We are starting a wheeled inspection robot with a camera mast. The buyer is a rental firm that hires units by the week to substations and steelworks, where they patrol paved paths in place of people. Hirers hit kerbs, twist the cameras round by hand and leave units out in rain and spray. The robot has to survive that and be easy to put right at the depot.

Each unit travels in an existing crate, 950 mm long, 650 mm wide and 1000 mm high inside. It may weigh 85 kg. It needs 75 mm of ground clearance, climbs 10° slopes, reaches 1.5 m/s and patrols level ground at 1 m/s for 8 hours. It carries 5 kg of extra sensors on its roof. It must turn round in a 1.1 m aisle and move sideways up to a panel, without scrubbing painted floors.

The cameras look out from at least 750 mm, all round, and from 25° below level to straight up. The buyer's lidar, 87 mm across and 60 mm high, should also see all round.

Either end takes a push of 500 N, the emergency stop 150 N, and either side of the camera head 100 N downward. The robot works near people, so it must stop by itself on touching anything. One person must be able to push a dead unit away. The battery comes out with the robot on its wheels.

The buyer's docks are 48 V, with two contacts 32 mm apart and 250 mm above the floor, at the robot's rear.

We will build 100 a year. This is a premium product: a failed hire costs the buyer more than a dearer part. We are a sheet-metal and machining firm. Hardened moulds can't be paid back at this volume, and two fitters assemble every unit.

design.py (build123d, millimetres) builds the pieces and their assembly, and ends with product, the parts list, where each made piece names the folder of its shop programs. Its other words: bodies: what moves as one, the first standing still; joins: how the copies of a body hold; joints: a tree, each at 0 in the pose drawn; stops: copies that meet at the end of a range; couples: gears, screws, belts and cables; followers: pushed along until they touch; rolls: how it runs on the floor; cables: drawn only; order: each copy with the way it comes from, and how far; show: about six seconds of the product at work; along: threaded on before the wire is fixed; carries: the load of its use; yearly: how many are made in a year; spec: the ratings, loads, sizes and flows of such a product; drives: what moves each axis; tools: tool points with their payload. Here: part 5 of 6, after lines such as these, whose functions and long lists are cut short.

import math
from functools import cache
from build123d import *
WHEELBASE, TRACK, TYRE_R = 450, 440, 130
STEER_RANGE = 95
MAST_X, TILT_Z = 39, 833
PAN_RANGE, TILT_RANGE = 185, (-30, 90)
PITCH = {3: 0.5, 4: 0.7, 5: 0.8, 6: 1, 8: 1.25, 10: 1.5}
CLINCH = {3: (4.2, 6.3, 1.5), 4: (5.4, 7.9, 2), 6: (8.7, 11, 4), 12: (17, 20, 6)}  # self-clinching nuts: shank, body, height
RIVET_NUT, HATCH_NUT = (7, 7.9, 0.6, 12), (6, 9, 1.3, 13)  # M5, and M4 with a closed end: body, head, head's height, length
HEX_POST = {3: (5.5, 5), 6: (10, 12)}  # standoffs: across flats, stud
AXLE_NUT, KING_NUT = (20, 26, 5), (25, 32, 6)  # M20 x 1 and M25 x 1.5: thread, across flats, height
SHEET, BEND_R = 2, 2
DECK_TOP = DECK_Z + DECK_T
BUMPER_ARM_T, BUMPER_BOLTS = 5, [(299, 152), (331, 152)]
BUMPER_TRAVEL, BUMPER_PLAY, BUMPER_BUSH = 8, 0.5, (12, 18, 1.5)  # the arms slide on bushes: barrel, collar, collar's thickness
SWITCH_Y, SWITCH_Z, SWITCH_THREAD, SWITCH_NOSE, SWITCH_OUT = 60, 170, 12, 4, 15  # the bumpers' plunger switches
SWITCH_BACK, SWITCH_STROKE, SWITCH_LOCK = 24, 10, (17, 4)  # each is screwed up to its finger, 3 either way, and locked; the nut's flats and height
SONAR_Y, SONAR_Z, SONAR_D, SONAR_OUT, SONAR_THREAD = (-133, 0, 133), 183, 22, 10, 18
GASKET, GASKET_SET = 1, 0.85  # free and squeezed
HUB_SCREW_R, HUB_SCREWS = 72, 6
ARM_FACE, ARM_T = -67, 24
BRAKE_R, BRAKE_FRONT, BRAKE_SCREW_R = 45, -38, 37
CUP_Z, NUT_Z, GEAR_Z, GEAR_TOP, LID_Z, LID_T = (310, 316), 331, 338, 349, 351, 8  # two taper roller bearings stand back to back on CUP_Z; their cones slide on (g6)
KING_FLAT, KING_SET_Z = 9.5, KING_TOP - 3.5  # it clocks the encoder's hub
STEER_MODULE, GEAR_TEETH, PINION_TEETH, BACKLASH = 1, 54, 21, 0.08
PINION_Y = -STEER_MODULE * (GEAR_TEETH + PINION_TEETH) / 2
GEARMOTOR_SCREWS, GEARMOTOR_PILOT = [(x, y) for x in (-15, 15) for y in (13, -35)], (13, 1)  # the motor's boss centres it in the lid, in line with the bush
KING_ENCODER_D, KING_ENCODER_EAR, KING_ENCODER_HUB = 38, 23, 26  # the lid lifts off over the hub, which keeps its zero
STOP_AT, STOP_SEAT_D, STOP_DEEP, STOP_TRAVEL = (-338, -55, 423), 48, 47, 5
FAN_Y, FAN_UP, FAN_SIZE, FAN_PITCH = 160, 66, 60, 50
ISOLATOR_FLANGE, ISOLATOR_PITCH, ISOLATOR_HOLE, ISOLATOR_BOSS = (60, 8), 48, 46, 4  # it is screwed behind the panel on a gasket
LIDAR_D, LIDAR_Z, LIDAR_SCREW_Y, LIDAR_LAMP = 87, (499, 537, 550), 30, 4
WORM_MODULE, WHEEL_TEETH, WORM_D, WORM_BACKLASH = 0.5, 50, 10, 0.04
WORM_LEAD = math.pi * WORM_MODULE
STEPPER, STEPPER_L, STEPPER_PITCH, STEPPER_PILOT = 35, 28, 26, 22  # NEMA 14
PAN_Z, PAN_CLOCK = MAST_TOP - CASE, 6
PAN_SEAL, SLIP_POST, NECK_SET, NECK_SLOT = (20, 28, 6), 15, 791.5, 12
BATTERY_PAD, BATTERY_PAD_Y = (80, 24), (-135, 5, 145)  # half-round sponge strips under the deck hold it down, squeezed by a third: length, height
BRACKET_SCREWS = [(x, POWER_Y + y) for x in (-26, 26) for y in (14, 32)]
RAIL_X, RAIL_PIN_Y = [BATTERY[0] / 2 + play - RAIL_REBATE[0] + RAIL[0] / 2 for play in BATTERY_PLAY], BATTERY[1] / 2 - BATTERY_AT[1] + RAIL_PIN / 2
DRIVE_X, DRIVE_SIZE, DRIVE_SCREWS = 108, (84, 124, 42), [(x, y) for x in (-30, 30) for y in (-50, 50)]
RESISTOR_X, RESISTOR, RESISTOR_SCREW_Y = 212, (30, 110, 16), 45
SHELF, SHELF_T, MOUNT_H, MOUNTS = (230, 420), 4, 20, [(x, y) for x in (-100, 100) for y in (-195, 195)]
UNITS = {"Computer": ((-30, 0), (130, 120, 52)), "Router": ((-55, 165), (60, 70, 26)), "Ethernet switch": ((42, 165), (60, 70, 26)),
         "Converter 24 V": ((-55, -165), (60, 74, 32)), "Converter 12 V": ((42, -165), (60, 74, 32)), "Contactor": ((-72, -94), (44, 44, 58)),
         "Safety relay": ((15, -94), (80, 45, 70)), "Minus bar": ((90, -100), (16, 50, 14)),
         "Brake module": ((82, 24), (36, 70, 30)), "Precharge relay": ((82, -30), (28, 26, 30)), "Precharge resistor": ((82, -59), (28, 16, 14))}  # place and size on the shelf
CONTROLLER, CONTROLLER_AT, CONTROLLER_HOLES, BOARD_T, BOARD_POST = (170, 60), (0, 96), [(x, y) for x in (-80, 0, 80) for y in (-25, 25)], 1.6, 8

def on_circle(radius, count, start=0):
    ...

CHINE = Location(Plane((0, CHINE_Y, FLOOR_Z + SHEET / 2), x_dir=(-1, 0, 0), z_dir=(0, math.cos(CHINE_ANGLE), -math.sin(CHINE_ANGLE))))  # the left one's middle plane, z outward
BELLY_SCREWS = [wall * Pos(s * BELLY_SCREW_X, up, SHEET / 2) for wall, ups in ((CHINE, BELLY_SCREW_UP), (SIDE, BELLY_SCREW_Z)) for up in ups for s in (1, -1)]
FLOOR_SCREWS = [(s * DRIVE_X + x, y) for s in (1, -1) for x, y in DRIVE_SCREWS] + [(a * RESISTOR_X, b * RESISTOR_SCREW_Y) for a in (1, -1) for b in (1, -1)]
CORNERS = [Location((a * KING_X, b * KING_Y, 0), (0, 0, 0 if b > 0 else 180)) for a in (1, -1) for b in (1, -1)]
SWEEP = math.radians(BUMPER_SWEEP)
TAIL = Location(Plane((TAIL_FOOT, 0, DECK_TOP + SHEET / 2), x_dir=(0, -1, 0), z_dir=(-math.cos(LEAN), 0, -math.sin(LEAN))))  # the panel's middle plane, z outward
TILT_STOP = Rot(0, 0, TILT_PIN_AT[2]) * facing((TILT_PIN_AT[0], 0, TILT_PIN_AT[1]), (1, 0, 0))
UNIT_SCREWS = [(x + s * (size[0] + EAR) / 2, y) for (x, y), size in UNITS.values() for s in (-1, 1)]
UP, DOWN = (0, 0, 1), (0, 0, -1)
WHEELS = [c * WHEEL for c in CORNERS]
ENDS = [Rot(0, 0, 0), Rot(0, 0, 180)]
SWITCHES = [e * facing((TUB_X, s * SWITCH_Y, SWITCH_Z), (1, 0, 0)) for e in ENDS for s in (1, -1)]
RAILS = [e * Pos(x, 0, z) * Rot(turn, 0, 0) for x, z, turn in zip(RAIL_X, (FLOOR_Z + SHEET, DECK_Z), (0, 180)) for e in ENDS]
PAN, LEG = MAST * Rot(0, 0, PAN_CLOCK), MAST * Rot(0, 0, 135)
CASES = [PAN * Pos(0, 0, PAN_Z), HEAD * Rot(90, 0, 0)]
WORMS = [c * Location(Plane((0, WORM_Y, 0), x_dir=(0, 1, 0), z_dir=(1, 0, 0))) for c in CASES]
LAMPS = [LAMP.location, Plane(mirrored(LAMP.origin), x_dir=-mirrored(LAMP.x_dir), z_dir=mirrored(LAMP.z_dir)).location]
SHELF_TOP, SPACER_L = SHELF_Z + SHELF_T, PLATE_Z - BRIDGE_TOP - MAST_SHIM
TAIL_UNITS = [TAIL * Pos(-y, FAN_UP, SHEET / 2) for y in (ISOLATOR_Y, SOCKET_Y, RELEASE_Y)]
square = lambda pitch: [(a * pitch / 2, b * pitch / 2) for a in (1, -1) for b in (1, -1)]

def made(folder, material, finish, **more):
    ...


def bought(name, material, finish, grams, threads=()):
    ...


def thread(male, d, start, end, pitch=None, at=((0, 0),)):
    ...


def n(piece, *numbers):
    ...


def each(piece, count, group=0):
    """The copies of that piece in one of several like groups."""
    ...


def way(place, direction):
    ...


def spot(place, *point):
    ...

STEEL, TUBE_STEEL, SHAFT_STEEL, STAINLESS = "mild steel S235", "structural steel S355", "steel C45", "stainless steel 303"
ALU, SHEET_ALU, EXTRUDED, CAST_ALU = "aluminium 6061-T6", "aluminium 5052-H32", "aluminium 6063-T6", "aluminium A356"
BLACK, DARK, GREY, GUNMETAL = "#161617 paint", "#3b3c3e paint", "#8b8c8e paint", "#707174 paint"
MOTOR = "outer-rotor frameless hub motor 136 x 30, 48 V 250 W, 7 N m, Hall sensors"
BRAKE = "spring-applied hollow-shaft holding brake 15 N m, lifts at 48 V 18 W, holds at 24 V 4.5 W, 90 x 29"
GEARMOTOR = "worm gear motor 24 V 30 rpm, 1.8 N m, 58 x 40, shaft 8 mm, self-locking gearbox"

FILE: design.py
STEPPER_NAME = "NEMA 14 stepper motor 35 x 28, round shaft 5, 1 A, 0.12 N m"
ENCODER = "hollow-shaft absolute magnetic encoder 32 x 8, bore 15, 14 bit, 3.3 V"
KING_ENCODER = "hollow-shaft absolute magnetic encoder 38 x 14, bore 20, set screw hub, 14 bit, 3.3 V"
HUB_BALLS, COVER_BALLS = "ball bearing 6004-2RS C3, 20 x 42 x 12", "ball bearing 6005-2RS C3, 25 x 47 x 12"  # the P7 seats take up the extra clearance
UPPER_TAPER, LOWER_TAPER = "taper roller bearing 32005, 25 x 47 x 15", "taper roller bearing 32006, 30 x 55 x 17"  # C0 33 and 44 kN
SWITCH = "sealed plunger safety switch M12x1, threaded all along, 2 NC, positive opening after 1.5 of 10 mm, 20 N return spring"
RELEASE = "key switch 22 mm, 2 NO and 2 NC, 60 V 6 A"
WHEEL_ENCODER = "magnetic encoder ring and reader 66, bore 56, 4096 steps"
STOP = "emergency stop button 22 mm, 32 mm head, twist release, 2 NC"
SLIP_RING = "capsule slip ring 22 mm, 6 x 2 A and 100 Mbit Ethernet"
LIDAR, DOCK, ISOLATOR = "16-line lidar 87 x 60, 12 V 9 W, Ethernet", "docking contact block 2 x 20 A with blocking diode", "rotary battery isolator switch 60 V 100 A, flange 60 x 60, two M8 studs with boots"
POST_THREADS = lambda length: thread(True, 3, 0, -5) + thread(False, 3, length, length - 6)
panel_nut = lambda d, pitch, height, grams: bought(f"panel nut M{d}x{pitch}", "brass", "nickel", grams, thread(False, d, 0, height, pitch))
lock_nut = lambda sizes, pitch, grams: bought(f"thin self-locking nut M{sizes[0]}x{pitch}, all metal, {sizes[1]} across flats", "steel", "zinc steel", grams, thread(False, sizes[0], 0, sizes[2], pitch))

# Screws into metal get medium threadlocker. Gears, worms and taper bearings are greased; the kingpin's nut is set to no play.
STANDARD = {
    "ISO7380 M3x5": ["Inertial sensor screw", "Socket screw"], "ISO7380 M3x6": ["Controller screw", "Front camera screw", "Lamp screw", "Axis board screw"], "ISO7380 M3x8": ["Tray screw", "Pod lid screw", "Camera screw"],
    "ISO7380 M4x6": ["Unit screw", "Fuse block screw", "Tail screw"], "ISO7380 M4x8": ["Drive screw", "Shelf screw", "Nose screw", "Clip screw", "Bar screw", "Bracket screw", "Plug screw"],
    "ISO7380 M4x10": ["Fan screw", "Isolator screw", "Trim screw", "Lower rail screw"], "ISO7380 M4x12": ["Cover screw", "Upper rail screw", "Hatch screw"], "ISO7380 M4x16": ["Cap screw"], "ISO7380 M5x10": ["Post screw"],
    "ISO7380 M5x12": ["Lidar screw", "Bridge screw"], "ISO7380 M6x20": ["Bumper screw"],
    "ISO4762 M3x6": ["Encoder screw", "Slip ring screw"], "ISO4762 M3x8": ["End screw"], "ISO4762 M3x35": ["Stepper screw"], "ISO4762 M4x8": ["Steering motor screw"], "ISO4762 M4x16": ["Tilt stop screw", "Lid screw"],
    "ISO4762 M4x25": ["Pan case screw", "Neck screw"], "ISO4762 M5x16": ["Brake screw", "Leg screw"],
    "ISO10642 M3x6": ["Steering encoder screw"], "ISO10642 M3x8": ["Hood screw"], "ISO10642 M4x10": ["Block screw"], "ISO10642 M4x12": ["Plate screw"], "ISO10642 M5x10": ["Kingpin screw"],
    "ISO10642 M5x12": ["Housing screw"], "ISO10642 M6x16": ["Mast screw"], "ISO10642 M8x25": ["Arm screw"],
    "ISO4026 M3x3": ["Worm set screw", "Encoder set screw"], "ISO4026 M4x5": ["Pod set screw"], "ISO4026 M4x10": ["Neck set screw"],
    "ISO2338 4x12": ["Lid dowel"], "ISO2338 5x16": ["Arm dowel", "Tilt stop pin"], "ISO2338 5x22": ["Rail pin"], "ISO2338 6x12": ["Steering stop pin"],
    "CLINCH M3": ["End nut"], "CLINCH M4": ["Bar nut"], "CLINCH M6": ["Bumper nut", "Bridge nut"],
    "INSERT M3x4": ["Camera insert", "Lamp insert", "Hood insert", "Pod insert"], "INSERT M4x6": ["Block insert", "Plinth insert"], "INSERT M5x8": ["Post insert"],
    "BEARING 6902": ["Head bearing outer", "Head bearing inner"], "BEARING 696": ["Worm bearing outer", "Worm bearing inner"]}
PIECES = {
    "Tub floor": made("tub_floor", SHEET_ALU, BLACK), "Left well wall": made("left_well_wall", SHEET_ALU, BLACK), "Right well wall": made("right_well_wall", SHEET_ALU, BLACK),
    "Deck": made("deck", SHEET_ALU, BLACK), "Inner cross tube": made("inner_cross_tube", EXTRUDED, BLACK), "Outer cross tube": made("outer_cross_tube", EXTRUDED, BLACK),
    "Bumper tube": made("bumper_tube", TUBE_STEEL, "#2c2c2e paint"), "Bumper arm": made("bumper_arm", STEEL, "#2c2c2e paint"), "Sensor bar": made("sensor_bar", SHEET_ALU, "#2c2c2e paint"),
    "Bumper finger": made("bumper_finger", STEEL, "#2c2c2e paint"), "Bar ear": made("bar_ear", SHEET_ALU, "#2c2c2e paint"), "Battery rail": made("battery_rail", "acetal (POM)", "black plastic"),
    "Belly hatch": made("belly_hatch", SHEET_ALU, BLACK), "Antenna plate": made("antenna_plate", SHEET_ALU, "aluminium"), "Mast ceiling": made("mast_ceiling", SHEET_ALU, BLACK),
    "Plug bracket": made("plug_bracket", SHEET_ALU, "aluminium"), "Plate seal": made("plate_seal", "foam", "black rubber"), "Cap gasket": made("cap_gasket", "rubber EPDM", "black rubber"),
    "Tyre": made("tyre", "rubber NR", "black rubber"), "Hub": made("hub", ALU, "#333436 paint"), "Hub cover": made("hub_cover", ALU, BLACK),
    "Axle": made("axle", SHAFT_STEEL, "zinc steel"), "Axle cap": made("axle_cap", STAINLESS, "stainless steel"),
    "Knuckle arm": made("knuckle_arm", ALU, DARK), "Steering flange": made("steering_flange", ALU, DARK), "Kingpin": made("kingpin", SHAFT_STEEL, "zinc steel"),
    "Steering housing": made("steering_housing", ALU, "aluminium"), "Steering lid": made("steering_lid", SHEET_ALU, "aluminium"),
    "Steering gear": made("steering_gear", SHAFT_STEEL, "blackened steel"), "Steering pinion": made("steering_pinion", SHAFT_STEEL, "blackened steel"),
    "Electronics shelf": made("electronics_shelf", SHEET_ALU, "aluminium"), "Mast bridge": made("mast_bridge", SHEET_ALU, "aluminium"), "Bridge cheek": made("bridge_cheek", SHEET_ALU, "aluminium"),
    "Controller board": made("controller_board", "FR4", "green"), "Lamp board": made("lamp_board", "FR4", "white"), "Axis board": made("axis_board", "FR4", "green"),
    "Upper shell": made("upper_shell", "ABS", DARK), "Left flank": made("left_flank", "ABS", GREY), "Right flank": made("right_flank", "ABS", GREY),
    "Roof post": made("roof_post", "PA12", "black plastic"), "Stop seat": made("stop_seat", "PA12", DARK), "Arch trim": made("arch_trim", "PA12", DARK),
    "Front fender block": made("front_fender_block", "PA12", "black plastic"), "Rear fender block": made("rear_fender_block", "PA12", "black plastic"),
    "Tail panel": made("tail_panel", SHEET_ALU, DARK), "Nose cowl": made("nose_cowl", "PA12", GREY), "Visor": made("visor", "acrylic", "#2a2b2d plastic"),
    "Left lamp housing": made("left_lamp_housing", "PA12", DARK), "Right lamp housing": made("right_lamp_housing", "PA12", DARK),
    "Left brow": made("left_brow", "PA12", GREY), "Right brow": made("right_brow", "PA12", GREY),
    "Lamp lens": made("lamp_lens", "acrylic", "#c4f7f7 plastic"), "Marker window": made("marker_window", "acrylic", "#12302f plastic"),
    "Plinth": made("plinth", "PA12", BLACK), "Mast plate": made("mast_plate", SHEET_ALU, BLACK), "Mast": made("mast", CAST_ALU, GUNMETAL), "Mast cap": made("mast_cap", ALU, GUNMETAL),
    "Worm case": made("worm_case", ALU, "aluminium"), "Worm": made("worm", SHAFT_STEEL, "steel"), "Drag collar": made("drag_collar", ALU, "aluminium"),
    "Pan spindle": made("pan_spindle", STAINLESS, "stainless steel"), "Tilt shaft": made("tilt_shaft", STAINLESS, "stainless steel"),
    "Neck": made("neck", ALU, "aluminium"), "Pod hub": made("pod_hub", ALU, "aluminium"), "Thermal bezel": made("thermal_bezel", ALU, "black anodised aluminium"),
    "Head tray": made("head_tray", "PA12", GUNMETAL), "Head hood": made("head_hood", "PA12", GUNMETAL),
    "Zoom pod": made("zoom_pod", "PA12", GUNMETAL), "Thermal pod": made("thermal_pod", "PA12", GUNMETAL),
    "Zoom pod lid": made("zoom_pod_lid", SHEET_ALU, GUNMETAL), "Thermal pod lid": made("thermal_pod_lid", SHEET_ALU, GUNMETAL),

    **{piece: {"bought": name} for name, pieces in STANDARD.items() for piece in pieces},
    "Axle screw": {"bought": "ISO7380 M10x25", "finish": "stainless steel"},
    "Rivet nut": bought("knurled rivet nut M5, small head, 7 x 12", "aluminium", "aluminium", 1, thread(False, 5, 0, -RIVET_NUT[3])),
    "Bumper bush": bought("collared spacer bush 12 x 6.4 x 12, collar 18", "stainless steel 303", "stainless steel", 10), "Bumper washer": bought("plastic spacer washer 12.2 x 18 x 3", "acetal (POM)", "black plastic", 0.6),
    "Switch lock nut": panel_nut(SWITCH_THREAD, 1, SWITCH_LOCK[1], 4),
    "Switch nut": bought("self-clinching nut M12x1", "steel", "zinc steel", 10, thread(False, SWITCH_THREAD, -0.9, CLINCH[SWITCH_THREAD][2], 1)),
    "Bumper switch": bought(SWITCH, "stainless steel 303", "stainless steel", 20, thread(True, SWITCH_THREAD, SWITCH_NOSE, -SWITCH_BACK, 1)), "Switch plunger": bought(SWITCH, "stainless steel 303", "stainless steel", 4.5),
    "End gasket": bought("flat gasket 72 x 72 x 1", "rubber EPDM", "black rubber", 2.5), "Fan gasket": bought("fan gasket 60 x 60 x 1", "rubber EPDM", "black rubber", 1.2),
    "Isolator gasket": bought("flat gasket 60 x 60 x 1", "rubber EPDM", "black rubber", 2), "Sealing washer": bought("bonded seal M4, 4.1 x 7.2 x 1, with a rubber lip in its bore", "stainless steel 304", "stainless steel", 0.2),
    "Breather": bought("breather and drain plug with a sintered filter, for a 10 hole", "PA6", "black plastic", 0.9), "Mast shim": bought("pack of shim rings DIN 988 6 x 12", "steel", "steel", 1.3),
    "Battery pad": bought("self-adhesive half-round EPDM sponge strip 48 x 24 x 80, slip-coated", "foam", "black rubber", 12),
    "Hatch pad": bought("self-adhesive rubber buffer 30 x 12 x 13", "rubber EPDM", "black rubber", 5.5), "Power grommet": bought("split grommet 22 for three cables, 4 mm plate", "rubber EPDM", "black rubber", 3),
    "Hatch nut": bought("knurled closed-end rivet nut M4, flat head, 6 x 13", "aluminium", "aluminium", 0.8, thread(False, 4, HATCH_NUT[2], 1 - HATCH_NUT[3])),
    "Tub grommet": bought("split sealing grommet 16 for one cable, 2 mm sheet", "rubber EPDM", "black rubber", 1.2),
    "Ear grommet": bought("split grommet 6 for one cable, 2 mm sheet", "rubber EPDM", "black rubber", 0.3), "Pod grommet": bought("sleeve grommet 10 x 8 x 3", "rubber EPDM", "black rubber", 0.1),
    "Mast grommet": bought("split sealing grommet 16 for two cables, 6 mm plate", "rubber EPDM", "black rubber", 2),
    "Ceiling grommet": bought("split sealing grommet 16 for two cables, 2 mm sheet", "rubber EPDM", "black rubber", 1.1),
    "Axle bush": bought("split cable sealing bush for a 10 hole and an 8 cable", "rubber EPDM", "black rubber", 0.4), "Kingpin bush": bought("split sealing bush 15 for two cables", "rubber EPDM", "black rubber", 1.6),
    "Cable clip": bought("nylon P-clip for an 8 cable, 10 wide, M4", "PA6", "black plastic", 0.7), "Brake lead clip": bought("nylon P-clip for a 3 cable, 10 wide, M4", "PA6", "black plastic", 0.5),
    "Hatch seal": bought("self-adhesive EPDM foam strip 5 x 2", "foam", "black rubber", 1), "Seam seal": bought("self-adhesive EPDM foam strip 3 x 3", "foam", "black rubber", 2.7),
    "Deck seal": bought("self-adhesive EPDM foam strip 10 x 4 x 555", "foam", "black rubber", 3.3), "Rear deck seal": bought("self-adhesive EPDM foam strip 10 x 4 x 36", "foam", "black rubber", 0.2),
    "Tail seal": bought("self-adhesive EPDM foam strip 7 x 4 x 690", "foam", "black rubber", 3),
    "Pod felt": bought("self-adhesive greased felt ring 24 x 34 x 1.2", "felt", "black", 0.2),
    "Kingpin liner": bought("nylon cable sleeve 15 x 13 x 67", "PA6", "white plastic", 3.2), "Spindle liner": bought("nylon cable sleeve 9 x 8 x 82", "PA6", "white plastic", 1.2),
    "Worm wheel": bought("throated worm wheel module 0.5, 50 teeth, for a right-hand single-start worm 10, face 5, bore 16.5", "phosphor bronze", "bronze", 23),
    "Lid bush": bought("oil-filled bronze bush 12 H7 x 14 r7 x 6", "sintered bronze", "bronze", 1.7),
    "Pinion bush": bought("oil-filled bronze bush 12 H7 x 16 r7 x 12", "sintered bronze", "bronze", 7), "Slip clutch": bought("tolerance ring 15 x 16.5 x 14, slips at 3 N m", "stainless spring steel 301", "stainless steel", 1.1),
    "Steering clutch": bought("tolerance ring 22 x 24 x 10, slips at 15 N m", "stainless spring steel 301", "stainless steel", 1.9),
    "Hub bearing outer": bought(HUB_BALLS, "bearing steel 100Cr6", "steel", 47), "Hub bearing inner": bought(HUB_BALLS, "bearing steel 100Cr6", "steel", 22),
    "Cover bearing outer": bought(COVER_BALLS, "bearing steel 100Cr6", "steel", 53), "Cover bearing inner": bought(COVER_BALLS, "bearing steel 100Cr6", "steel", 27),
    "Kingpin bearing outer": bought(UPPER_TAPER, "bearing steel 100Cr6", "steel", 36), "Kingpin bearing inner": bought(UPPER_TAPER, "bearing steel 100Cr6", "steel", 74),
    "Lower kingpin bearing outer": bought(LOWER_TAPER, "bearing steel 100Cr6", "steel", 56), "Lower kingpin bearing inner": bought(LOWER_TAPER, "bearing steel 100Cr6", "steel", 114),
    "Wave washer": bought("wave spring washer 25 x 31 x 0.4, 2.1 free", "spring steel", "blackened steel", 0.8) | {"flexible": True},
    "Tube plug": bought("round end cap for 22 tube", "TPE", "black rubber", 4),
    "Ultrasonic sensor": bought("ultrasonic range sensor M18, 12 V, IP67", "PBT", "black plastic", 22, thread(True, SONAR_THREAD, 0, -18, 1)),
    "Sensor nut": panel_nut(SONAR_THREAD, 1, 4, 4), "Antenna nut": panel_nut(16, 1, 4, 4), "Tail nut": panel_nut(22, 1.5, 5, 6), "Stop button nut": panel_nut(22, 1.5, 5, 6),
    "Loudspeaker": bought("weatherproof loudspeaker 72 x 72 x 33, 8 ohm, 5 W", "steel", "black paint", 150),
    "Dock block": bought(DOCK, "PA6", "black plastic", 90), "Dock contact": bought(DOCK, "copper", "nickel", 20),
    "Wheel drive": bought("dual brushless servo drive 48 V, 2 x 15 A, 30 A peak, CAN, safe torque off, safely limited speed, safe direction, chopper", "aluminium", "black anodised aluminium", 550, thread(False, 4, 0, 8, at=DRIVE_SCREWS)),
    "Braking resistor": bought("aluminium-housed braking resistor 15 ohm 100 W", "aluminium", "aluminium", 110, thread(False, 4, 0, 8, at=[(0, RESISTOR_SCREW_Y), (0, -RESISTOR_SCREW_Y)])),
    "Battery": bought("LiFePO4 battery pack 48 V 25 Ah, 75 A, with fuse, BMS protection, thermistor and CAN gauge", "steel case", "#23457a paint", 11000),
    "Battery plug": bought("floating blind-mate battery plug, two poles 80 A and four signal pins, touch-proof", "PBT", "black plastic", 55), "Minus bar": bought("covered minus bar 100 A", "brass on PBT", "black plastic", 45),
    "Stator": bought(MOTOR, "laminated silicon steel", "steel", 1250), "Windings": bought(MOTOR, "copper", "copper", 105), "Magnet ring": bought(MOTOR, "steel ring with neodymium magnets", "nickel", 620),
    "Cover seal": bought("O-ring 130 x 2", "rubber NBR", "black rubber", 2), "Axle seal": bought("shaft seal 25 x 33 x 6", "rubber NBR", "black rubber", 4),
    "Pan seal": bought("shaft seal 20 x 28 x 6", "rubber NBR", "black rubber", 3), "Cap seal": bought("shaft seal 25 x 35 x 4", "rubber NBR", "black rubber", 3),
    "Kingpin seal": bought("shaft seal 38 x 55 x 5", "rubber NBR", "black rubber", 10), "Drag ring": bought("O-ring 22 x 3.5", "rubber NBR", "black rubber", 0.9),
    "Wheel encoder ring": bought(WHEEL_ENCODER, "steel", "black", 25), "Wheel encoder reader": bought(WHEEL_ENCODER, "PBT", "black plastic", 6),
    "Axle key": bought("parallel key DIN 6885 A 6 x 6 x 14", "steel C45", "steel", 4), "Tilt stop bush": bought("spacer sleeve 12 x 4.3 x 8", "steel", "zinc steel", 6),
    "Axle nut": lock_nut(AXLE_NUT, 1, 9), "Kingpin nut": lock_nut(KING_NUT, 1.5, 18),
    "Shaft circlip": bought("spiral retaining ring for a 15 shaft", "spring steel", "blackened steel", 0.7) | {"flexible": True},
    "Hub circlip": bought("spiral retaining ring for a 42 bore", "spring steel", "blackened steel", 5.5) | {"flexible": True},
    "Circlip": bought("spiral retaining ring for a 28 bore", "spring steel", "blackened steel", 2) | {"flexible": True},
    "Worm circlip": bought("spiral retaining ring for a 15 bore", "spring steel", "blackened steel", 0.4) | {"flexible": True},
    "Brake": bought(BRAKE, "steel", "black paint", 720, thread(False, 5, ARM_FACE, ARM_FACE + 10, at=on_circle(BRAKE_SCREW_R, 3, 90 + 60))), "Brake disc": bought(BRAKE, "steel hub with linings", "black", 70),
    "Steering motor": bought(GEARMOTOR, "zinc alloy", "zinc alloy", 390, thread(False, 4, 0, 6, at=GEARMOTOR_SCREWS)), "Steering motor shaft": bought(GEARMOTOR, "steel", "steel", 19),
    "Angle encoder": bought(ENCODER, "PBT", "black plastic", 8), "Angle encoder hub": bought(ENCODER, "steel", "steel", 10),
    "Steering encoder": bought(KING_ENCODER, "PBT", "black plastic", 9),
    "Steering encoder hub": bought(KING_ENCODER, "steel", "steel", 22, [{"male": False, "d": 3, "pitch": PITCH[3], "from": [KING_ENCODER_HUB / 2, 0, KING_SET_Z], "to": [10, 0, KING_SET_Z]}]),
    "Rubber mount": bought("rubber buffer 15 x 20, M4 stud cut to 4 and M4 tapped hole", "rubber with steel ends", "black rubber", 9, thread(True, 4, 0, -4) + thread(False, 4, MOUNT_H, MOUNT_H - 6)),
    "Computer": bought("fanless computer 12 V 30 W with audio amplifier", "aluminium", "black anodised aluminium", 950), "Router": bought("4G and Wi-Fi router 12 V 5 W", "aluminium", "grey paint", 130),
    "Ethernet switch": bought("5-port Ethernet switch 12 V 3 W with passive PoE", "steel", "dark blue paint", 130),
    "Converter 24 V": bought("DC-DC converter 48 V to 24 V, 15 A", "aluminium", "aluminium", 270), "Converter 12 V": bought("DC-DC converter 48 V to 12 V, 10 A", "aluminium", "aluminium", 270),
    "Contactor": bought("DC contactor 100 A, two poles, mirror contact, 12 V 2 W coil", "PA6", "black plastic", 210),
    "Safety relay": bought("configurable safety relay 12 V 3 W, six two-channel inputs, timers, feedback input, eight safety outputs", "PA6", "yellow plastic", 220),
    "Precharge relay": bought("flange relay 60 V DC 20 A, 12 V coil", "PA6", "black plastic", 35), "Precharge resistor": bought("aluminium-housed resistor 10 ohm 25 W", "aluminium", "aluminium", 15),
    "Brake module": bought("four-channel brake switch 48 V, 4 x 1 A, half voltage after 0.3 s, two diode-coupled supply inputs", "PA6", "grey plastic", 80),
    "Fuse block": bought("covered fuse block 58 V: 70 A main fuse, 4 x 10 A, 5 A, 3 A", "PBT", "black plastic", 90), "Rail fuse block": bought("covered fuse block 32 V: 7.5 A, 5 A, 3 x 3 A", "PBT", "black plastic", 55),
    "Mast sockets": bought("feed-through block of keyed sockets, 2 x RJ45 and 4 poles", "PBT", "black plastic", 18), "Inertial sensor": bought("inertial measurement unit 12 V, CAN", "aluminium", "orange paint", 40),
    "Controller post": bought("hexagon standoff M3 x 8, male and female", "brass", "brass", 1.5, POST_THREADS(BOARD_POST)),
    "Axis board post": bought("hexagon standoff M3 x 8, male and female", "brass", "brass", 1.5, POST_THREADS(BOARD_POST)),
    "Slip ring post": bought("hexagon standoff M3 x 15, male and female", "brass", "brass", 3, POST_THREADS(SLIP_POST)),
    "Antenna": bought("glass-fibre rod antenna 16 x 183, M16 bulkhead", "glass fibre", "dark grey plastic", 70, thread(True, 16, 0, -14, 1)),
    "Stop button": bought(STOP, "PA6", "black plastic", 42, thread(True, 22, 0, -14, 1.5)), "Stop button head": bought(STOP, "PA6", "red plastic", 9),
    "Isolator": bought(ISOLATOR, "PA6", "black plastic", 220, thread(False, 4, -SHEET - GASKET_SET, -SHEET - GASKET_SET - ISOLATOR_FLANGE[1], at=square(ISOLATOR_PITCH))),
    "Isolator knob": bought(ISOLATOR, "PA6", "red plastic", 12),
    "Charging socket": bought("capped charging socket 22 mm, 58 V 10 A, with two control poles", "PA6", "black plastic", 30, thread(True, 22, 0, -14, 1.5)),
    "Brake release switch": bought(RELEASE, "PA6", "black plastic", 50, thread(True, 22, 0, -14, 1.5)), "Release barrel": bought(RELEASE, "brass", "nickel", 18),
    "Fan": bought("axial fan 60 x 60 x 25, 24 V 2 W, 38 m3/h, with filter and M4 inserts", "PBT", "black plastic", 60, thread(False, 4, 0, 25, at=square(FAN_PITCH))),
    "Front camera": bought("depth camera 90 x 19 x 20, USB 5 V", "aluminium", "black plastic", 70),
    "Mast spacer": bought("hexagon standoff M6 x 38, male and female", "steel", "zinc steel", 25, thread(True, 6, 0, -HEX_POST[6][1]) + thread(False, 6, SPACER_L, SPACER_L - 12)),
    "Lidar": bought(LIDAR, "aluminium", "aluminium", 560, thread(False, 5, 0, 8, at=[(0, LIDAR_SCREW_Y), (0, -LIDAR_SCREW_Y)])), "Lidar window": bought(LIDAR, "PC", "black plastic", 40),
    "Stepper": bought(STEPPER_NAME, "laminated steel", "black paint", 135, thread(False, 3, 0, -4, at=square(STEPPER_PITCH))), "Stepper shaft": bought(STEPPER_NAME, "stainless steel 303", "steel", 7),
    "Slip ring": bought(SLIP_RING, "PC", "black plastic", 25), "Slip ring rotor": bought(SLIP_RING, "PC", "black plastic", 5),
    "Zoom camera": bought("10x zoom block camera 12 V 4 W, Ethernet, USB input and lamp output", "aluminium", "black plastic", 130, thread(False, 3, 0, 6, at=[(10, 0), (-10, 0)])),
    "Thermal camera": bought("thermal camera core 640 x 512, 5 V 2 W, USB", "aluminium", "black anodised aluminium", 80, thread(False, 3, 0, 6, at=[(10, 0), (-10, 0)])),
    "Zoom window": bought("coated glass window 37 x 2", "glass", "#4a4c50 glass", 5), "Thermal window": bought("germanium window 25 x 2", "germanium", "#77797d glass", 5),
    "Pod lamp": bought("LED spot module 12 mm, 12 V 1 W", "aluminium", "#303033 plastic", 4)}

CORNER_NAMES, AXIS_NAMES = ["front left", "front right", "rear left", "rear right"], ["pan", "tilt"]
BODIES, JOINS, JOINTS, COUPLES, DRIVES, STOPS, FOLLOWERS = {"chassis": n("Tub floor")}, [], [], [], [], [], []


def join(first, second, how):
    """Each copy of the first list with the same one of the second, or with its only one."""
    JOINS.extend([a, b, how] for a, b in zip(first, second * len(first)))


def of(k, *pieces):
    return [f"{p}-{k + 1}" for p in pieces]


WALLS, TUBES = n("Left well wall", 1, 2) + n("Right well wall", 1, 2), n("Inner cross tube", 1, 2) + n("Outer cross tube", 1, 2)
join(WALLS, n("Tub floor"), "weld")  # TIG, stitched and sealed
join(WALLS + TUBES + n("Tub floor"), n("Deck"), "weld")
for nuts in ("Bumper nut", "Bar nut"):
    join(each(nuts, 8), [w for e in (1, 2) for side in ("Left", "Right") for w in n(f"{side} well wall", e, e)], "press")
join(each("Bumper arm", 4), n("Bumper tube", 1, 1, 2, 2), "weld")
join(each("Bumper finger", 4), each("Bumper arm", 4), "weld")
join(each("Tube plug", 4), n("Bumper tube", 1, 1, 2, 2), "press")
join(each("Bar ear", 4), n("Sensor bar", 1, 1, 2, 2), "weld")
join(each("Ear grommet", 4) + each("Pod grommet", 2), each("Bar ear", 4) + each("Pod hub", 2), "press")
join(each("Bridge cheek", 2), n("Mast bridge"), "weld")
join(each("Rail pin", 4), each("Battery rail", 4), "press")
join(each("Hatch nut", len(BELLY_SCREWS)), n("Tub floor"), "crimp")
join(each("Battery pad", len(BATTERY_PAD_Y)), n("Deck"), "glue")
join(each("End nut", 8) + each("Switch nut", 4), n("Tub floor"), "press")  # clinched: the sheet flows into an undercut that isn't drawn
join(n("Tail seal"), n("Tail panel"), "glue")
join(each("Deck seal", 2) + each("Rear deck seal", 2), n("Deck"), "glue")
join(n("Hatch seal") + n("Hatch pad") + n("Seam seal") + n("Plate seal"), n("Belly hatch", 1, 1) + n("Upper shell") + n("Plinth"), "glue")
join(n("Mast ceiling") + n("Breather"), n("Mast") + n("Mast ceiling"), "glue")  # with a bead of adhesive sealant, which takes up the casting's scatter
join(each("Rivet nut", 4), n("Inner cross tube", 1, 1, 2, 2), "crimp")
join(each("Dock contact", 2), n("Dock block"), "glue")  # potted by the block's maker
join(each("Tub grommet", 2) + n("Mast grommet") + n("Ceiling grommet") + n("Power grommet"), n("Tub floor", 1, 1) + n("Mast plate") + n("Mast ceiling") + n("Deck"), "press")
join(each("Bridge nut", 4), n("Mast bridge"), "press")
join(each("Roof post", 4) + each("Antenna plate", 2) + n("Stop seat") + n("Plinth"), n("Upper shell"), "glue")  # methacrylate adhesive
join(each("Post insert", 4), each("Roof post", 4), "press")
join(each("Block insert", 4), each("Front fender block", 2) + each("Rear fender block", 2), "press")
join(each("Camera insert", 2), n("Nose cowl"), "press")
join(each("Plinth insert", 4), n("Plinth"), "press")
join(n("Visor"), n("Nose cowl"), "glue")
for k, side in enumerate(("Left", "Right")):
    join(each("Arch trim", 2, k) + of(k, "Front fender block", "Rear fender block"), n(f"{side} flank"), "glue")
    join(n(f"{side} brow") + of(k, "Lamp lens", "Marker window"), n(f"{side} lamp housing"), "glue")
    join(each("Lamp insert", 2, k), n(f"{side} lamp housing"), "press")
for k, (name, end) in enumerate(zip(("front bumper", "rear bumper"), ENDS)):  # its two switches' springs hold it out
    inward = way(end, (-1, 0, 0))
    BODIES[name] = of(k, "Bumper tube") + each("Bumper arm", 2, k) + each("Bumper finger", 2, k) + each("Tube plug", 2, k)
    JOINTS.append({"name": name, "type": "slide", "on": "chassis", "moves": name, "at": spot(end, BUMPER_BOLTS[1][0], 0, BUMPER_BOLTS[1][1]), "axis": inward, "range": [0, BUMPER_TRAVEL]})
    STOPS += [{"joint": name, "at": at, "between": n("Bumper arm", 2 * k + 1) + n("Bumper bush", 4 * k + 1)} for at in (0, BUMPER_TRAVEL)]
    for j in (2 * k, 2 * k + 1):
        plunger = f"plunger {j + 1}"
        BODIES[plunger] = of(j, "Switch plunger")
        JOINTS.append({"name": plunger, "type": "slide", "on": "chassis", "moves": plunger, "at": spot(SWITCHES[j], 0, 0, 0), "axis": inward, "range": [0, BUMPER_TRAVEL]})
        FOLLOWERS.append({"joint": plunger, "between": of(j, "Switch plunger", "Bumper finger"), "toward": -1})
for k, (name, corner) in enumerate(zip(CORNER_NAMES, CORNERS)):
    BODIES[f"{name} knuckle"] = (of(k, "Kingpin", "Kingpin liner", "Kingpin bush", "Steering flange", "Steering stop pin", "Knuckle arm", "Kingpin bearing inner", "Lower kingpin bearing inner", "Steering gear",
                                    "Steering clutch", "Kingpin nut", "Steering encoder hub", "Encoder set screw", "Axle", "Axle cap", "Axle screw", "Axle nut", "Axle bush", "Wave washer", "Cable clip",
                                    "Brake lead clip", "Stator", "Wheel encoder reader", "Hub bearing inner", "Cover bearing inner", "Brake")
                                 + each("Kingpin screw", 4, k) + each("Arm screw", 2, k) + each("Arm dowel", 2, k) + each("Clip screw", 2, k) + each("Axle key", 2, k) + each("Brake screw", 3, k)
                                 + each("Windings", 2, k))
    BODIES[f"{name} wheel"] = (of(k, "Hub", "Tyre", "Hub cover", "Cover seal", "Magnet ring", "Hub bearing outer", "Hub circlip", "Cover bearing outer", "Axle seal", "Cap seal", "Wheel encoder ring", "Brake disc")
                               + each("Cover screw", HUB_SCREWS, k))
    BODIES[f"{name} pinion"] = of(k, "Steering motor shaft", "Steering pinion")
    join(of(k, "Tyre", "Magnet ring"), of(k, "Hub"), "glue")
    join(of(k, "Wheel encoder ring", "Wheel encoder reader"), of(k, "Hub cover", "Stator"), "glue")
    join(of(k, "Hub bearing outer", "Cap seal", "Cover bearing outer", "Axle seal"), of(k, "Hub", "Hub", "Hub cover", "Hub cover"), "press")  # the bearings with retaining compound
    join(of(k, "Stator", "Axle bush"), of(k, "Axle"), "press")
    join(each("Arm dowel", 2, k), of(k, "Knuckle arm"), "press")
    join(of(k, "Steering stop pin"), of(k, "Steering flange"), "press")
    join(of(k, "Kingpin liner"), of(k, "Kingpin"), "glue")
    join(of(k, "Lid bush"), of(k, "Steering lid"), "press")
    join(of(k, "Kingpin bush", "Steering clutch", "Steering clutch"), of(k, "Kingpin", "Kingpin", "Steering gear"), "press")  # the ring's waves are drawn as a plain sleeve
    join(of(k, "Kingpin bearing outer", "Lower kingpin bearing outer", "Kingpin seal", "Pinion bush") + each("Lid dowel", 2, k), of(k, "Steering housing"), "press")
    JOINTS += [{"name": f"{name} steering", "type": "hinge", "on": "chassis", "moves": f"{name} knuckle", "at": spot(corner, 0, 0, DECK_TOP + 20), "axis": UP, "range": [-STEER_RANGE, STEER_RANGE]},
               {"name": f"{name} wheel", "type": "hinge", "on": f"{name} knuckle", "moves": f"{name} wheel", "at": spot(corner, 0, 0, TYRE_R), "axis": [0, 1, 0]},
               {"name": f"{name} pinion", "type": "hinge", "on": "chassis", "moves": f"{name} pinion", "at": spot(corner, 0, PINION_Y, LID_Z + 15), "axis": UP}]
    COUPLES.append({"follows": f"{name} pinion", "drive": f"{name} steering", "ratio": -GEAR_TEETH / PINION_TEETH, "between": of(k, "Steering pinion", "Steering gear")})
    DRIVES += [{"joint": f"{name} wheel", "by": of(k, "Stator", "Magnet ring"), "rated": 7, "peak": 18, "speed": 660, "brake": True},
               {"joint": f"{name} steering", "by": of(k, "Steering motor", "Steering motor shaft"), "rated": 4.4, "peak": 8, "speed": 56}]  # the peak is the bridge's limit, 1.15 A
output = lambda k: of(k, "Worm wheel", "Drag collar", "Drag ring", "Slip clutch", "Angle encoder hub") + each("Head bearing inner", 2, k)
BODIES["pan"] = (n("Pan spindle") + output(0) + of(0, "Slip ring rotor", "Spindle liner", "Neck", "Neck set screw", "Head tray", "Head hood") + each("Neck screw", 2) + each("Tray screw", 4) + each("Hood insert", 4)
                 + each("Hood screw", 4) + of(1, "Worm case", "Circlip", "Worm circlip", "Worm bearing outer", "Stepper", "Axis board") + each("Head bearing outer", 2, 1) + each("Stepper screw", 2, 1) + each("Axis board post", 3, 1)
                 + each("Axis board screw", 3, 1) + n("Angle encoder", 2) + each("Encoder screw", 2, 1) + each("Tilt stop bush", 2) + each("Tilt stop screw", 2))
BODIES["tilt"] = (n("Tilt shaft") + output(1) + of(0, "Shaft circlip", "Tilt stop pin", "Zoom pod", "Thermal pod", "Zoom pod lid", "Thermal pod lid", "Zoom camera", "Thermal camera", "Zoom window", "Thermal bezel", "Thermal window")
                  + each("Pod hub", 2) + each("Pod felt", 2) + each("Pod grommet", 2) + each("Pod set screw", 2) + each("Pod insert", 6) + each("Pod lid screw", 6) + each("Camera screw", 4) + each("Pod lamp", 2))
JOINTS += [{"name": "pan", "type": "hinge", "on": "chassis", "moves": "pan", "at": [MAST_X, 0, PAN_Z], "axis": UP, "range": [-PAN_RANGE, PAN_RANGE]},
           {"name": "tilt", "type": "hinge", "on": "pan", "moves": "tilt", "at": [MAST_X, 0, TILT_Z], "axis": [0, -1, 0], "range": TILT_RANGE}]
for k, (name, shaft) in enumerate(zip(AXIS_NAMES, ("Pan spindle", "Tilt shaft"))):
    BODIES[f"{name} worm"] = of(k, "Stepper shaft", "Worm", "Worm set screw", "Worm bearing inner")
    join(each("Head bearing outer", 2, k) + of(k, "Worm bearing outer"), of(k, "Worm case"), "press")
    join(of(k, "Worm bearing inner"), of(k, "Worm"), "glue")  # retaining compound
    join(of(k, "Drag collar"), of(k, "Worm wheel"), "press")
    join(of(k, "Slip clutch", "Slip clutch"), of(k, "Worm wheel") + n(shaft), "press")  # its waves, which spring 0.2, are drawn as a plain sleeve
    join(each("Head bearing inner", 2, k) + of(k, "Angle encoder hub"), n(shaft), "glue")  # retaining compound
    JOINTS.append({"name": f"{name} worm", "type": "hinge", "on": ("chassis", "pan")[k], "moves": f"{name} worm", "at": list((WORMS[k] * Pos(0, 0, -30)).position), "axis": way(WORMS[k], UP)})
    COUPLES.append({"follows": f"{name} worm", "drive": name, "ratio": WHEEL_TEETH, "between": of(k, "Worm", "Worm wheel")})
    DRIVES.append({"joint": name, "by": of(k, "Stepper", "Stepper shaft"), "rated": 1.1, "peak": 2, "speed": (60, 40)[k]})  # the worm passes 37%
join(n("Pan seal"), n("Mast cap"), "press")
join(each("Pod felt", 2), each("Pod hub", 2), "glue")
join(n("Slip ring rotor") + n("Spindle liner"), n("Pan spindle"), "glue")
join(each("Hood insert", 4), n("Head tray"), "press")
join(n("Tilt stop pin"), n("Tilt shaft"), "press")
join(each("Pod insert", 6), n("Zoom pod", 1, 1, 1) + n("Thermal pod", 1, 1, 1), "press")
join(n("Pod hub") + n("Zoom window") + each("Pod lamp", 2), n("Zoom pod"), "glue")
join(n("Pod hub", 2) + n("Thermal bezel"), n("Thermal pod"), "glue")
join(n("Thermal window"), n("Thermal bezel"), "glue")
BODIES |= {"stop button": n("Stop button head"), "isolator knob": n("Isolator knob"), "release barrel": n("Release barrel")}
JOINTS += [{"name": "stop button", "type": "slide", "on": "chassis", "moves": "stop button", "at": STOP_AT, "axis": DOWN, "range": [0, STOP_TRAVEL], "holds_by": n("Stop button") + n("Stop button head")},
           {"name": "isolator", "type": "hinge", "on": "chassis", "moves": "isolator knob", "at": list(TAIL_UNITS[0].position), "axis": way(TAIL_UNITS[0], UP), "range": [0, 90],
            "holds_by": n("Isolator") + n("Isolator knob")},
           {"name": "brake release", "type": "hinge", "on": "chassis", "moves": "release barrel", "at": list(TAIL_UNITS[2].position), "axis": way(TAIL_UNITS[2], UP), "range": [0, 90],
            "holds_by": n("Brake release switch") + n("Release barrel")}]


# ---------------------------------------------------------------- order of assembly
def put(copies, source=None, travel=40, place=Location()):
    return {"put": [copies] if isinstance(copies, str) else copies, **({"from": way(place, source), "travel": travel} if source else {})}


def slide(copies, place, *moves):
    return {"put": [copies] if isinstance(copies, str) else copies, "path": [way(place, move) for move in moves]}


def group(name, *steps):
    return {"group": name, "steps": list(steps)}


AHEAD, BEHIND, LEFT, RIGHT = (1, 0, 0), (-1, 0, 0), (0, 1, 0), (0, -1, 0)
ORDER = [put(n("Tub floor")), *[slide(each("End nut", 4, k), end, (-43, 0, 0), (0, 0, 160)) for k, end in enumerate(ENDS)]]
for k, end in enumerate(ENDS):  # the nuts are pressed in before the tub is welded
    for j, (side, out, inward) in enumerate((("Left", LEFT, RIGHT), ("Right", RIGHT, LEFT))):
        ORDER += [group(f"{side} wall {k}", put(of(k, f"{side} well wall")), put(each("Bumper nut", 2, 2 * k + j) + each("Bar nut", 2, 2 * k + j), inward, 20, end)), put(f"@{side} wall {k}", out, 200, end)]
ORDER += [slide(each("Switch nut", 2, k), end, (-43, 0, 0), (0, 0, 160)) for k, end in enumerate(ENDS)]  # clinched once the walls' seams beside them are welded
ORDER += [put(n("Deck"), UP), put(TUBES, UP), put(each("Rivet nut", 4), UP), put(each("Hatch nut", 4), UP, 30, CHINE), put(each("Hatch nut", 4, 1), LEFT, 30), put(n("Power grommet"), UP, 20)]
for k, end in enumerate(ENDS):
    ORDER += [put(of(k, "Tub grommet"), AHEAD, 20, end), put(each("Bumper switch", 2, k) + each("Switch plunger", 2, k), AHEAD, 40, end),
              group(f"sensor bar {k}", put(of(k, "Sensor bar")), put(each("Bar ear", 2, k), BEHIND, 40, end), put(n("Ear grommet", 2 * k + 1), LEFT, 15, end), put(n("Ear grommet", 2 * k + 2), RIGHT, 15, end),
                    put(each("Ultrasonic sensor", 3, k), AHEAD, 30, end), put(each("Sensor nut", 3, k), BEHIND, 40, end)),
              put(f"@sensor bar {k}", AHEAD, 70, end), put(each("Bar screw", 2, 2 * k), LEFT, 20, end), put(each("Bar screw", 2, 2 * k + 1), RIGHT, 20, end),
              group(f"bumper {k}", put(of(k, "Bumper tube")), put(each("Bumper arm", 2, k), BEHIND, 40, end), put(each("Bumper finger", 2, k), UP, 50),
                    put(n("Tube plug", 2 * k + 1), (-math.sin(SWEEP), math.cos(SWEEP), 0), 30, end), put(n("Tube plug", 2 * k + 2), (-math.sin(SWEEP), -math.cos(SWEEP), 0), 30, end)),
              put(f"@bumper {k}", DOWN, 100), put(each("Bumper washer", 4, k), DOWN, 50), *[put(each(piece, 2, 2 * k + j), out, 25, end) for piece in ("Bumper bush", "Bumper screw") for j, out in enumerate((LEFT, RIGHT))],
              *[slide(n("Switch lock nut", 2 * k + j), end, (-35, 0, 0), (0, -s * 30, 0), (0, 0, 160)) for j, s in ((1, 1), (2, -1))],  # once each switch is screwed up to its finger
              put(of(k, "End gasket"), AHEAD, 20, end), put((n("Loudspeaker"), n("Dock block") + each("Dock contact", 2))[k], AHEAD, 50, end), put(each("End screw", 4, k), AHEAD, 30, end)]
for k in range(4):
    ORDER += [group(f"rail {k}", put(of(k, "Battery rail")), put(of(k, "Rail pin"), UP, 25, RAILS[k])), {"put": [f"@rail {k}"], "path": [way(RAILS[k], (-RAIL_X[k // 2], 0, 40)), (0, 490, 0)]}]

ORDER += [put(each("Lower rail screw", 6), DOWN, 20), put(each("Upper rail screw", 6), UP, 20),
          group("plug", put(n("Plug bracket")), put(n("Battery plug"), RIGHT, 30), put(each("Plug screw", 2), RIGHT, 20)), {"put": ["@plug"], "path": [(0, 0, 30), (0, 520, 0)]},
          put(each("Bracket screw", len(BRACKET_SCREWS)), DOWN, 20), {"put": each("Battery pad", len(BATTERY_PAD_Y)), "path": [(0, 0, -40), (0, 440, 0)]},
          put(each("Wheel drive", 2) + each("Braking resistor", 2), UP, 240), put(each("Drive screw", len(FLOOR_SCREWS)), DOWN, 20)]
for k, (name, corner, wheel) in enumerate(zip(CORNER_NAMES, CORNERS, WHEELS)):
    bearing = lambda kind: of(k, f"{kind} bearing outer", f"{kind} bearing inner")
    ORDER += [
        group(f"{name} gearbox", put(of(k, "Steering housing")), put(of(k, "Pinion bush") + each("Lid dowel", 2, k), UP), put(bearing("Lower kingpin"), DOWN, 30), put(of(k, "Kingpin seal"), DOWN, 20),
              put(bearing("Kingpin"), UP, 50)),
        put(f"@{name} gearbox", UP), put(each("Housing screw", 4, k), DOWN, 200),
        group(f"{name} hub", put(of(k, "Hub")), put(of(k, "Tyre"), DOWN, 70, wheel), put(bearing("Hub"), DOWN, 70, wheel), put(of(k, "Hub circlip"), DOWN, 60, wheel),
              put(of(k, "Magnet ring"), DOWN, 60, wheel), put(of(k, "Cap seal"), UP, 20, wheel)),
        group(f"{name} cover", put(of(k, "Hub cover")), put(of(k, "Axle seal"), UP, 30, wheel), put(bearing("Cover"), UP, 30, wheel), put(of(k, "Wheel encoder ring"), UP, 20, wheel), put(of(k, "Cover seal"), UP, 20, wheel)),
        group(f"{name} motor", put(of(k, "Axle")), put(n("Axle key", 2 * k + 2), AHEAD, 20, wheel), put(of(k, "Stator") + each("Windings", 2, k), UP, 60, wheel), put(of(k, "Wheel encoder reader"), DOWN, 30, wheel),
              put(of(k, "Wave washer"), DOWN, 90, wheel), put(f"@{name} hub", UP, 80, wheel), put(f"@{name} cover", DOWN, 100, wheel), put(each("Cover screw", HUB_SCREWS, k), DOWN, 20, wheel),
              put(of(k, "Axle cap"), UP, 20, wheel), put(of(k, "Axle screw"), UP, 40, wheel), put(of(k, "Brake", "Brake disc"), DOWN, 70, wheel), put(n("Axle key", 2 * k + 1), AHEAD, 50, wheel)),
        group(f"{name} flange", put(of(k, "Steering flange")), put(of(k, "Kingpin", "Steering stop pin"), UP, 20), put(of(k, "Kingpin liner"), UP, 90), put(of(k, "Kingpin bush"), DOWN, 40),
              put(each("Kingpin screw", 4, k), DOWN, 20)),
        group(f"{name} corner", put(of(k, "Knuckle arm")), put(each("Arm dowel", 2, k), UP, 20), put(f"@{name} flange", UP, 20), put(each("Arm screw", 2, k), UP),
              put(of(k, "Brake lead clip"), UP, 20, wheel), put(n("Clip screw", 2 * k + 2), UP, 20, wheel),
              put(f"@{name} motor", UP, 120, wheel), put(of(k, "Axle nut"), DOWN, 20, wheel), put(each("Brake screw", 3, k), DOWN, 40, wheel),
              put(of(k, "Axle bush", "Cable clip"), DOWN, 20, wheel), put(n("Clip screw", 2 * k + 1), DOWN, 20, wheel)),
        put(f"@{name} corner", DOWN, 300), put(of(k, "Kingpin nut"), UP, 50),
        group(f"{name} gear", put(of(k, "Steering gear")), put(of(k, "Steering clutch"), DOWN, 20)), put(f"@{name} gear", UP), put(of(k, "Steering pinion"), UP),
        group(f"{name} lid", put(of(k, "Steering lid")), put(of(k, "Lid bush"), DOWN, 20), put(of(k, "Steering motor", "Steering motor shaft"), UP), put(each("Steering motor screw", 4, k), DOWN, 20)),
        put(f"@{name} lid", UP), put(each("Lid screw", 4, k), UP, 50), put(of(k, "Steering encoder", "Steering encoder hub"), UP, 20), put(each("Steering encoder screw", 2, k), UP, 20),
        put(of(k, "Encoder set screw"), AHEAD, 15, corner)]
ORDER += [
    put(each("Rubber mount", 4) + n("Fuse block") + n("Rail fuse block"), UP), put(each("Fuse block screw", 4), UP),
    group("shelf", put(n("Electronics shelf")), put([f"{name}-1" for name in UNITS], UP), put(each("Unit screw", len(UNIT_SCREWS)), UP, 90), put(each("Controller post", 6), UP),
          put(n("Controller board"), UP, 80), put(each("Controller screw", 6), UP, 80)),
    put("@shelf", UP, 100), put(each("Shelf screw", 4), UP),
    group("bridge", put(n("Mast bridge")), put(each("Bridge nut", 4), DOWN, 20), put(n("Bridge cheek"), LEFT, 20), put(n("Bridge cheek", 2), RIGHT, 20), put(n("Inertial sensor"), DOWN),
          put(each("Inertial sensor screw", 2), DOWN), put(n("Mast sockets") + each("Mast shim", 4), UP, 20), put(each("Socket screw", 2) + each("Mast spacer", 4), UP, 20)),
    put("@bridge", UP, 120), put(each("Bridge screw", 4), UP),
    group("tail", put(n("Tail panel")), put(n("Tail seal") + each("Fan gasket", 2) + n("Isolator gasket"), DOWN, 20, TAIL), put(each("Fan", 2), DOWN, 30, TAIL), put(each("Fan screw", 8), UP, 20, TAIL),
          put(n("Isolator") + n("Isolator knob"), DOWN, 50, TAIL), put(each("Isolator screw", 4), UP, 20, TAIL),
          put(n("Charging socket"), UP, 40, TAIL), put(n("Brake release switch") + n("Release barrel"), UP, 50, TAIL), put(each("Tail nut", 2), DOWN, 50, TAIL)),
    put("@tail", UP, 100), put(each("Tail screw", 4), UP, 20),
    group("cowl", put(n("Nose cowl")), put(each("Camera insert", 2), BEHIND), put(n("Front camera"), BEHIND, 50), put(each("Front camera screw", 2), BEHIND), put(n("Visor"), AHEAD, 30)),
    put("@cowl", AHEAD, 80), put(n("Nose screw", 1, 2), UP, 80)]
for k, (side, out) in enumerate((("Left", LEFT), ("Right", RIGHT))):
    ORDER += [
        group(f"{side} lamp", put(n(f"{side} lamp housing")), put(each("Lamp insert", 2, k), UP, 30, LAMPS[k]), put(of(k, "Lamp board"), UP, 30, LAMPS[k]), put(each("Lamp screw", 2, k), UP, 30, LAMPS[k]),
              put(of(k, "Lamp lens", "Marker window"), UP, 20, LAMPS[k]), put(n(f"{side} brow"), UP, 30)),
        put(f"@{side} lamp", out, 200), put(each("Nose screw", 2, k + 1), UP, 80), put(of(k, "Deck seal", "Rear deck seal"), UP, 20)]
ORDER += [  # the posts stand on the deck while the roof is bonded to them, so that it comes off and goes back true
    group("roof", put(n("Upper shell")), put(n("Stop seat") + n("Plinth"), UP), put(n("Plate seal") + each("Plinth insert", 4), UP),
          put(n("Seam seal"), DOWN, 80), put(each("Antenna plate", 2), DOWN), put(each("Antenna", 2), UP), put(each("Antenna nut", 2), DOWN), put(n("Stop button") + n("Stop button head"), UP, 70), put(n("Stop button nut"), DOWN, 60)),
    *[step for k in range(4) for step in (group(f"post {k}", put(of(k, "Roof post")), put(of(k, "Post insert"), DOWN, 20)), put(f"@post {k}", UP))],
    put(each("Post screw", 4), DOWN, 20), put("@roof", UP, 200)]


def worm_gearbox(k):
    bearing = lambda number: n("Head bearing outer", number) + n("Head bearing inner", number)
    return [put(of(k, "Worm case")), put(bearing(2 * k + 1), UP, 50, CASES[k]), put(f"@{AXIS_NAMES[k]} worm wheel", UP, 40, CASES[k]), put(bearing(2 * k + 2), UP, 20, CASES[k]),
            put(of(k, "Circlip"), UP, 10, CASES[k])]


def worm_drive(k):
    return [put(of(k, "Worm"), BEHIND, 40, CASES[k]) | {"lead": WORM_LEAD, "at": list(WORMS[k].position)}, put(of(k, "Worm bearing outer", "Worm bearing inner"), AHEAD, 20, CASES[k]),
            put(of(k, "Worm circlip"), AHEAD, 10, CASES[k]), put(of(k, "Stepper", "Stepper shaft"), BEHIND, 30, CASES[k]), put(each("Stepper screw", 2, k), AHEAD, 50, CASES[k]),
            put(of(k, "Worm set screw"), LEFT, 20, CASES[k]),
            put(of(k, "Angle encoder", "Angle encoder hub"), DOWN, 50, CASES[k]), put(each("Encoder screw", 2, k), DOWN, 15, CASES[k]),
            put(each("Axis board post", 3, k), AHEAD, 15, CASES[k]), put(of(k, "Axis board"), AHEAD, 10, CASES[k]), put(each("Axis board screw", 3, k), AHEAD, 12, CASES[k])]


for k, name in enumerate(AXIS_NAMES):
    ORDER += [group(f"{name} worm wheel", put(of(k, "Worm wheel")), put(of(k, "Slip clutch", "Drag collar"), UP, 20, CASES[k]), put(of(k, "Drag ring"), UP, 20, CASES[k])),
              group(f"{name} gearbox", *worm_gearbox(k))]
ORDER += [
    group("pan drive", put("@pan gearbox"), put(n("Pan spindle"), UP, 80), put(n("Spindle liner"), UP, 90), *worm_drive(0), put(each("Slip ring post", 2), DOWN, 20), put(n("Slip ring") + n("Slip ring rotor"), DOWN, 30),
          put(each("Slip ring screw", 2), DOWN), put(n("Mast cap"), UP, 60), put(each("Sealing washer", 4, 1), UP), put(each("Pan case screw", 4), UP), put(n("Pan seal"), UP, 30)),
    group("zoom pod", put(n("Zoom pod")), put(each("Pod insert", 3), BEHIND, 20), put(n("Pod hub"), LEFT, 20), put(n("Pod felt") + n("Pod grommet"), LEFT, 15), put(n("Zoom window") + each("Pod lamp", 2), AHEAD, 20)),
    group("thermal pod", put(n("Thermal pod")), put(each("Pod insert", 3, 1), BEHIND, 20), put(n("Pod hub", 2), RIGHT, 20), put(n("Pod felt", 2) + n("Pod grommet", 2), RIGHT, 15), put(n("Thermal bezel"), AHEAD, 20), put(n("Thermal window"), AHEAD, 20)),
    group("zoom camera", put(n("Zoom pod lid")), put(n("Zoom camera"), AHEAD), put(each("Camera screw", 2), BEHIND, 20)),
    group("thermal camera", put(n("Thermal pod lid")), put(n("Thermal camera"), AHEAD), put(each("Camera screw", 2, 1), BEHIND, 20)),
    group("tilt drive", put("@tilt gearbox"), put(n("Tilt shaft"), RIGHT, 130), put(n("Shaft circlip"), LEFT, 50), put(n("Tilt stop pin"), UP, 30, CASES[1] * TILT_STOP),
          put(each("Tilt stop bush", 2), RIGHT, 40), put(each("Tilt stop screw", 2), RIGHT, 40), *worm_drive(1)),
    group("head", put(n("Neck")), put(n("Head tray"), UP), put(each("Hood insert", 4), UP, 20), put(each("Tray screw", 4), UP, 90), put("@tilt drive", UP, 90), put(each("Neck screw", 2), DOWN)),
    group("column", put(n("Mast")), put(n("Mast ceiling"), DOWN, 130), put(n("Ceiling grommet") + n("Breather"), DOWN, 130)),
    group("mast", put(n("Mast plate")), put(n("Mast grommet"), UP, 20), put(n("Lidar") + n("Lidar window"), UP), put(each("Lidar screw", 2), DOWN, 20), put("@column", UP, 80), put(each("Leg screw", 4), DOWN, 30),
          put(n("Cap gasket"), UP, 20), put("@pan drive", UP, 110), put(each("Sealing washer", 4), UP), put(each("Cap screw", 4), UP)),
    put("@mast", UP, 30), put(each("Mast screw", 4) + each("Plate screw", 4), UP, 70), put("@head", UP, 30), put(n("Neck set screw"), LEFT, 40, PAN),
    # The head is wired while it is open; then pod lids and hood are closed on a bead of sealant.
    put("@zoom pod", RIGHT, 30), put("@thermal pod", LEFT, 30), put(each("Pod set screw", 2), BEHIND, 60), put("@zoom camera", BEHIND, 100), put("@thermal camera", BEHIND, 100),
    put(each("Pod lid screw", 6), BEHIND, 20), put(n("Head hood"), UP, 80), put(each("Hood screw", 4), UP, 20),
    put(n("Battery"), LEFT, 480),
    group("hatch", put(n("Belly hatch")), put(n("Hatch seal") + n("Hatch pad"), RIGHT, 20)),
    put("@hatch", LEFT, 50), put(each("Hatch screw", 4), UP, 20, CHINE), put(each("Hatch screw", 4, 1), LEFT, 20)]
for k, (side, out, inward) in enumerate((("Left", LEFT, RIGHT), ("Right", RIGHT, LEFT))):
    inserts = n("Block insert", k + 1, k + 3)
    ORDER += [group(f"{side} flank", put(n(f"{side} flank")), put(each("Arch trim", 2, k) + of(k, "Front fender block", "Rear fender block"), inward, 60), put(inserts, DOWN, 20)),
              put(f"@{side} flank", out, 80), put(each("Trim screw", 2, k) + n("Block screw", k + 1, k + 3), DOWN, 15)]


# ---------------------------------------------------------------- cables
# 48 V (LiFePO4 pack with its own fuse, 80 A plug, 70 A main fuse, 100 A isolator on the tail; 64 A at the peak): through the contactor's first pole to two wheel drives, 15 A a wheel at the peak.
#   10 A fuses: the two converters, and dock and socket, which charge the pack. 5 A fuse: the precharge. 3 A fuse: the brakes. The pack's gauge reports charge, current and temperature to the controller over CAN.
#   Precharge: 0.3 s before the contactor closes, a relay fills the drives' 2 mF through 10 ohm (5.1 A at first, 2.6 J); the contactor then makes on 1.3 V, 25 A.
# 24 V (converter, 7.5 A fuse; 6 A at the peak): the controller, and the fans behind a 0.5 A polyfuse; through the contactor's second pole and a contact of the safety relay, the four steering bridges,
#   0.6 A each and limited to 1.15 A, and the head's regulator.
# 12 V (converter): computer (5 A fuse), router, safety relay and switch (3 A each); the switch feeds lidar and zoom camera over their Ethernet cables.
# 12 V (on the controller, two regulators of 2 A): one gives 0.55 A to logic, lamps and ultrasonic sensors; the other, behind the contactor, 1.75 A to the two axis boards. 3.3 V (on each board): logic and angle encoders.
# The 6 mm cables are single silicone cores of 8 mm2, with black returns to the minus bar; thinner ones hold both leads. No part of the frame carries current.
# Each wheel: an 8 mm torsion cable (3 x 1.5 mm2, and a screened bundle for Hall sensors and encoder) from its drive, down the hollow kingpin and through the axle; beside it a 3 mm lead, down the arm to the brake.
#   Both are held at the kingpin's foot. The cable hangs free for 0.58 m from there to the drive, 165 degrees a metre at full lock, and the thin lead for 0.35 m or more to the brake module.
#   Each drive burns what the pack can't take back in its braking resistor.
# Each steering motor and angle encoder: its own lead to the controller. Pan and tilt: stepper and encoder on their axis board, CAN and 12 V from the controller.
# Plugs: on the controller the supply is a JST VH and the contactor's loop an NV; on each axis board the bus is a PH and the stepper an XH. Neither pair can be swapped.
# Mast: its three leads have a loop of slack, and are plugged in on the bridge. Head: 12 V, CAN and Ethernet pass the slip ring; the zoom camera's lead enters the hollow tilt shaft with a loop of slack.
#   That camera feeds the thermal core through the shaft, and switches the two pod lamps. A loop in each pod lets its camera be plugged in outside.
# Stop: the button and the release switch lie in series on one two-channel input of the safety relay. It drops the contactor, which cuts wheels, steering, pan and tilt, and its own contacts take the drives'
#   torque off and open the brakes' supply. It reads the contactor's mirror contact, and doesn't start again if that has welded. The computer stays on, and resets the relay only on the operator's command.
# Speed: the bumpers can't stop the robot from 1.5 m/s, which takes 0.5 m. Only safety laser scanners that see 1 m clear along the way of travel may permit that speed, on an input
#   of the safety relay. While the input is open, the relay holds the drives to their safely limited speed, 0.1 m/s: a touch then ends within 7.3 of the bumper's 8 mm (1.5 to open, 5 in 50 ms, 0.8 on the brakes).
# Bumpers: each one's two switches have an input of their own. A touch stops the wheels and closes the brakes; after 2 s the relay frees them at the limited speed and, by the drives' safe direction,
#   only away from that bumper, until its switches close again.
# Brakes: the brake module lifts each with 48 V for 0.3 s and holds it with 24 V, 4.5 W. It is fed through the safety relay or, past relay, contactor and drives, straight through the release key:
#   that opens the stop circuit. The four brakes then lift, from the pack or from a supply at the charging socket, while the pusher of a dead robot holds a switch on a lead:
#   it closes the key's circuit across the socket's two control poles. The outside supply plugs into the same lead.
# On patrol at 1 m/s: electronics 64 W, brakes 18, relay and contactor 5, head 7, converters' loss 7, rolling 33; 134 W in all, or 8 hours on the pack's usable 1080 Wh.
# Air: the left fan blows filtered air in through the tail, over computer and converters; the right one, turned round, draws it out again. The body sheds rain, drains through its floor, and is not sealed for wading.
CABLES = []


def cable(d, *corners, colour="black rubber"):
    """Straight runs between corners, with bends of three diameters' radius or more. A name among the corners says which body carries those that follow."""
    body, stops = "chassis", []
    for corner in corners:
        if isinstance(corner, str):
            body = corner
        else:
            stops.append((body, Vector(corner)))
    runs = [b - a for (_, a), (_, b) in zip(stops, stops[1:])]
    through = [(*stops[0], runs[0])]
    for (body, at), before, after in zip(stops[1:], runs, runs[1:]):
        back = max(3 * d * math.tan(math.radians(before.get_angle(after)) / 2), d)
        through += [(body, at - before.normalized() * back, before), (body, at + after.normalized() * back, after)]
    through.append((*stops[-1], runs[-1]))
    through = [p for p, q in zip(through, [*through[1:], None]) if not q or (q[1] - p[1]).length > 1]
    CABLES.append({"d": d, "finish": colour, "through": [[body, [round(v, 1) for v in at], [round(v, 3) for v in along.normalized()]] for body, at, along in through]})
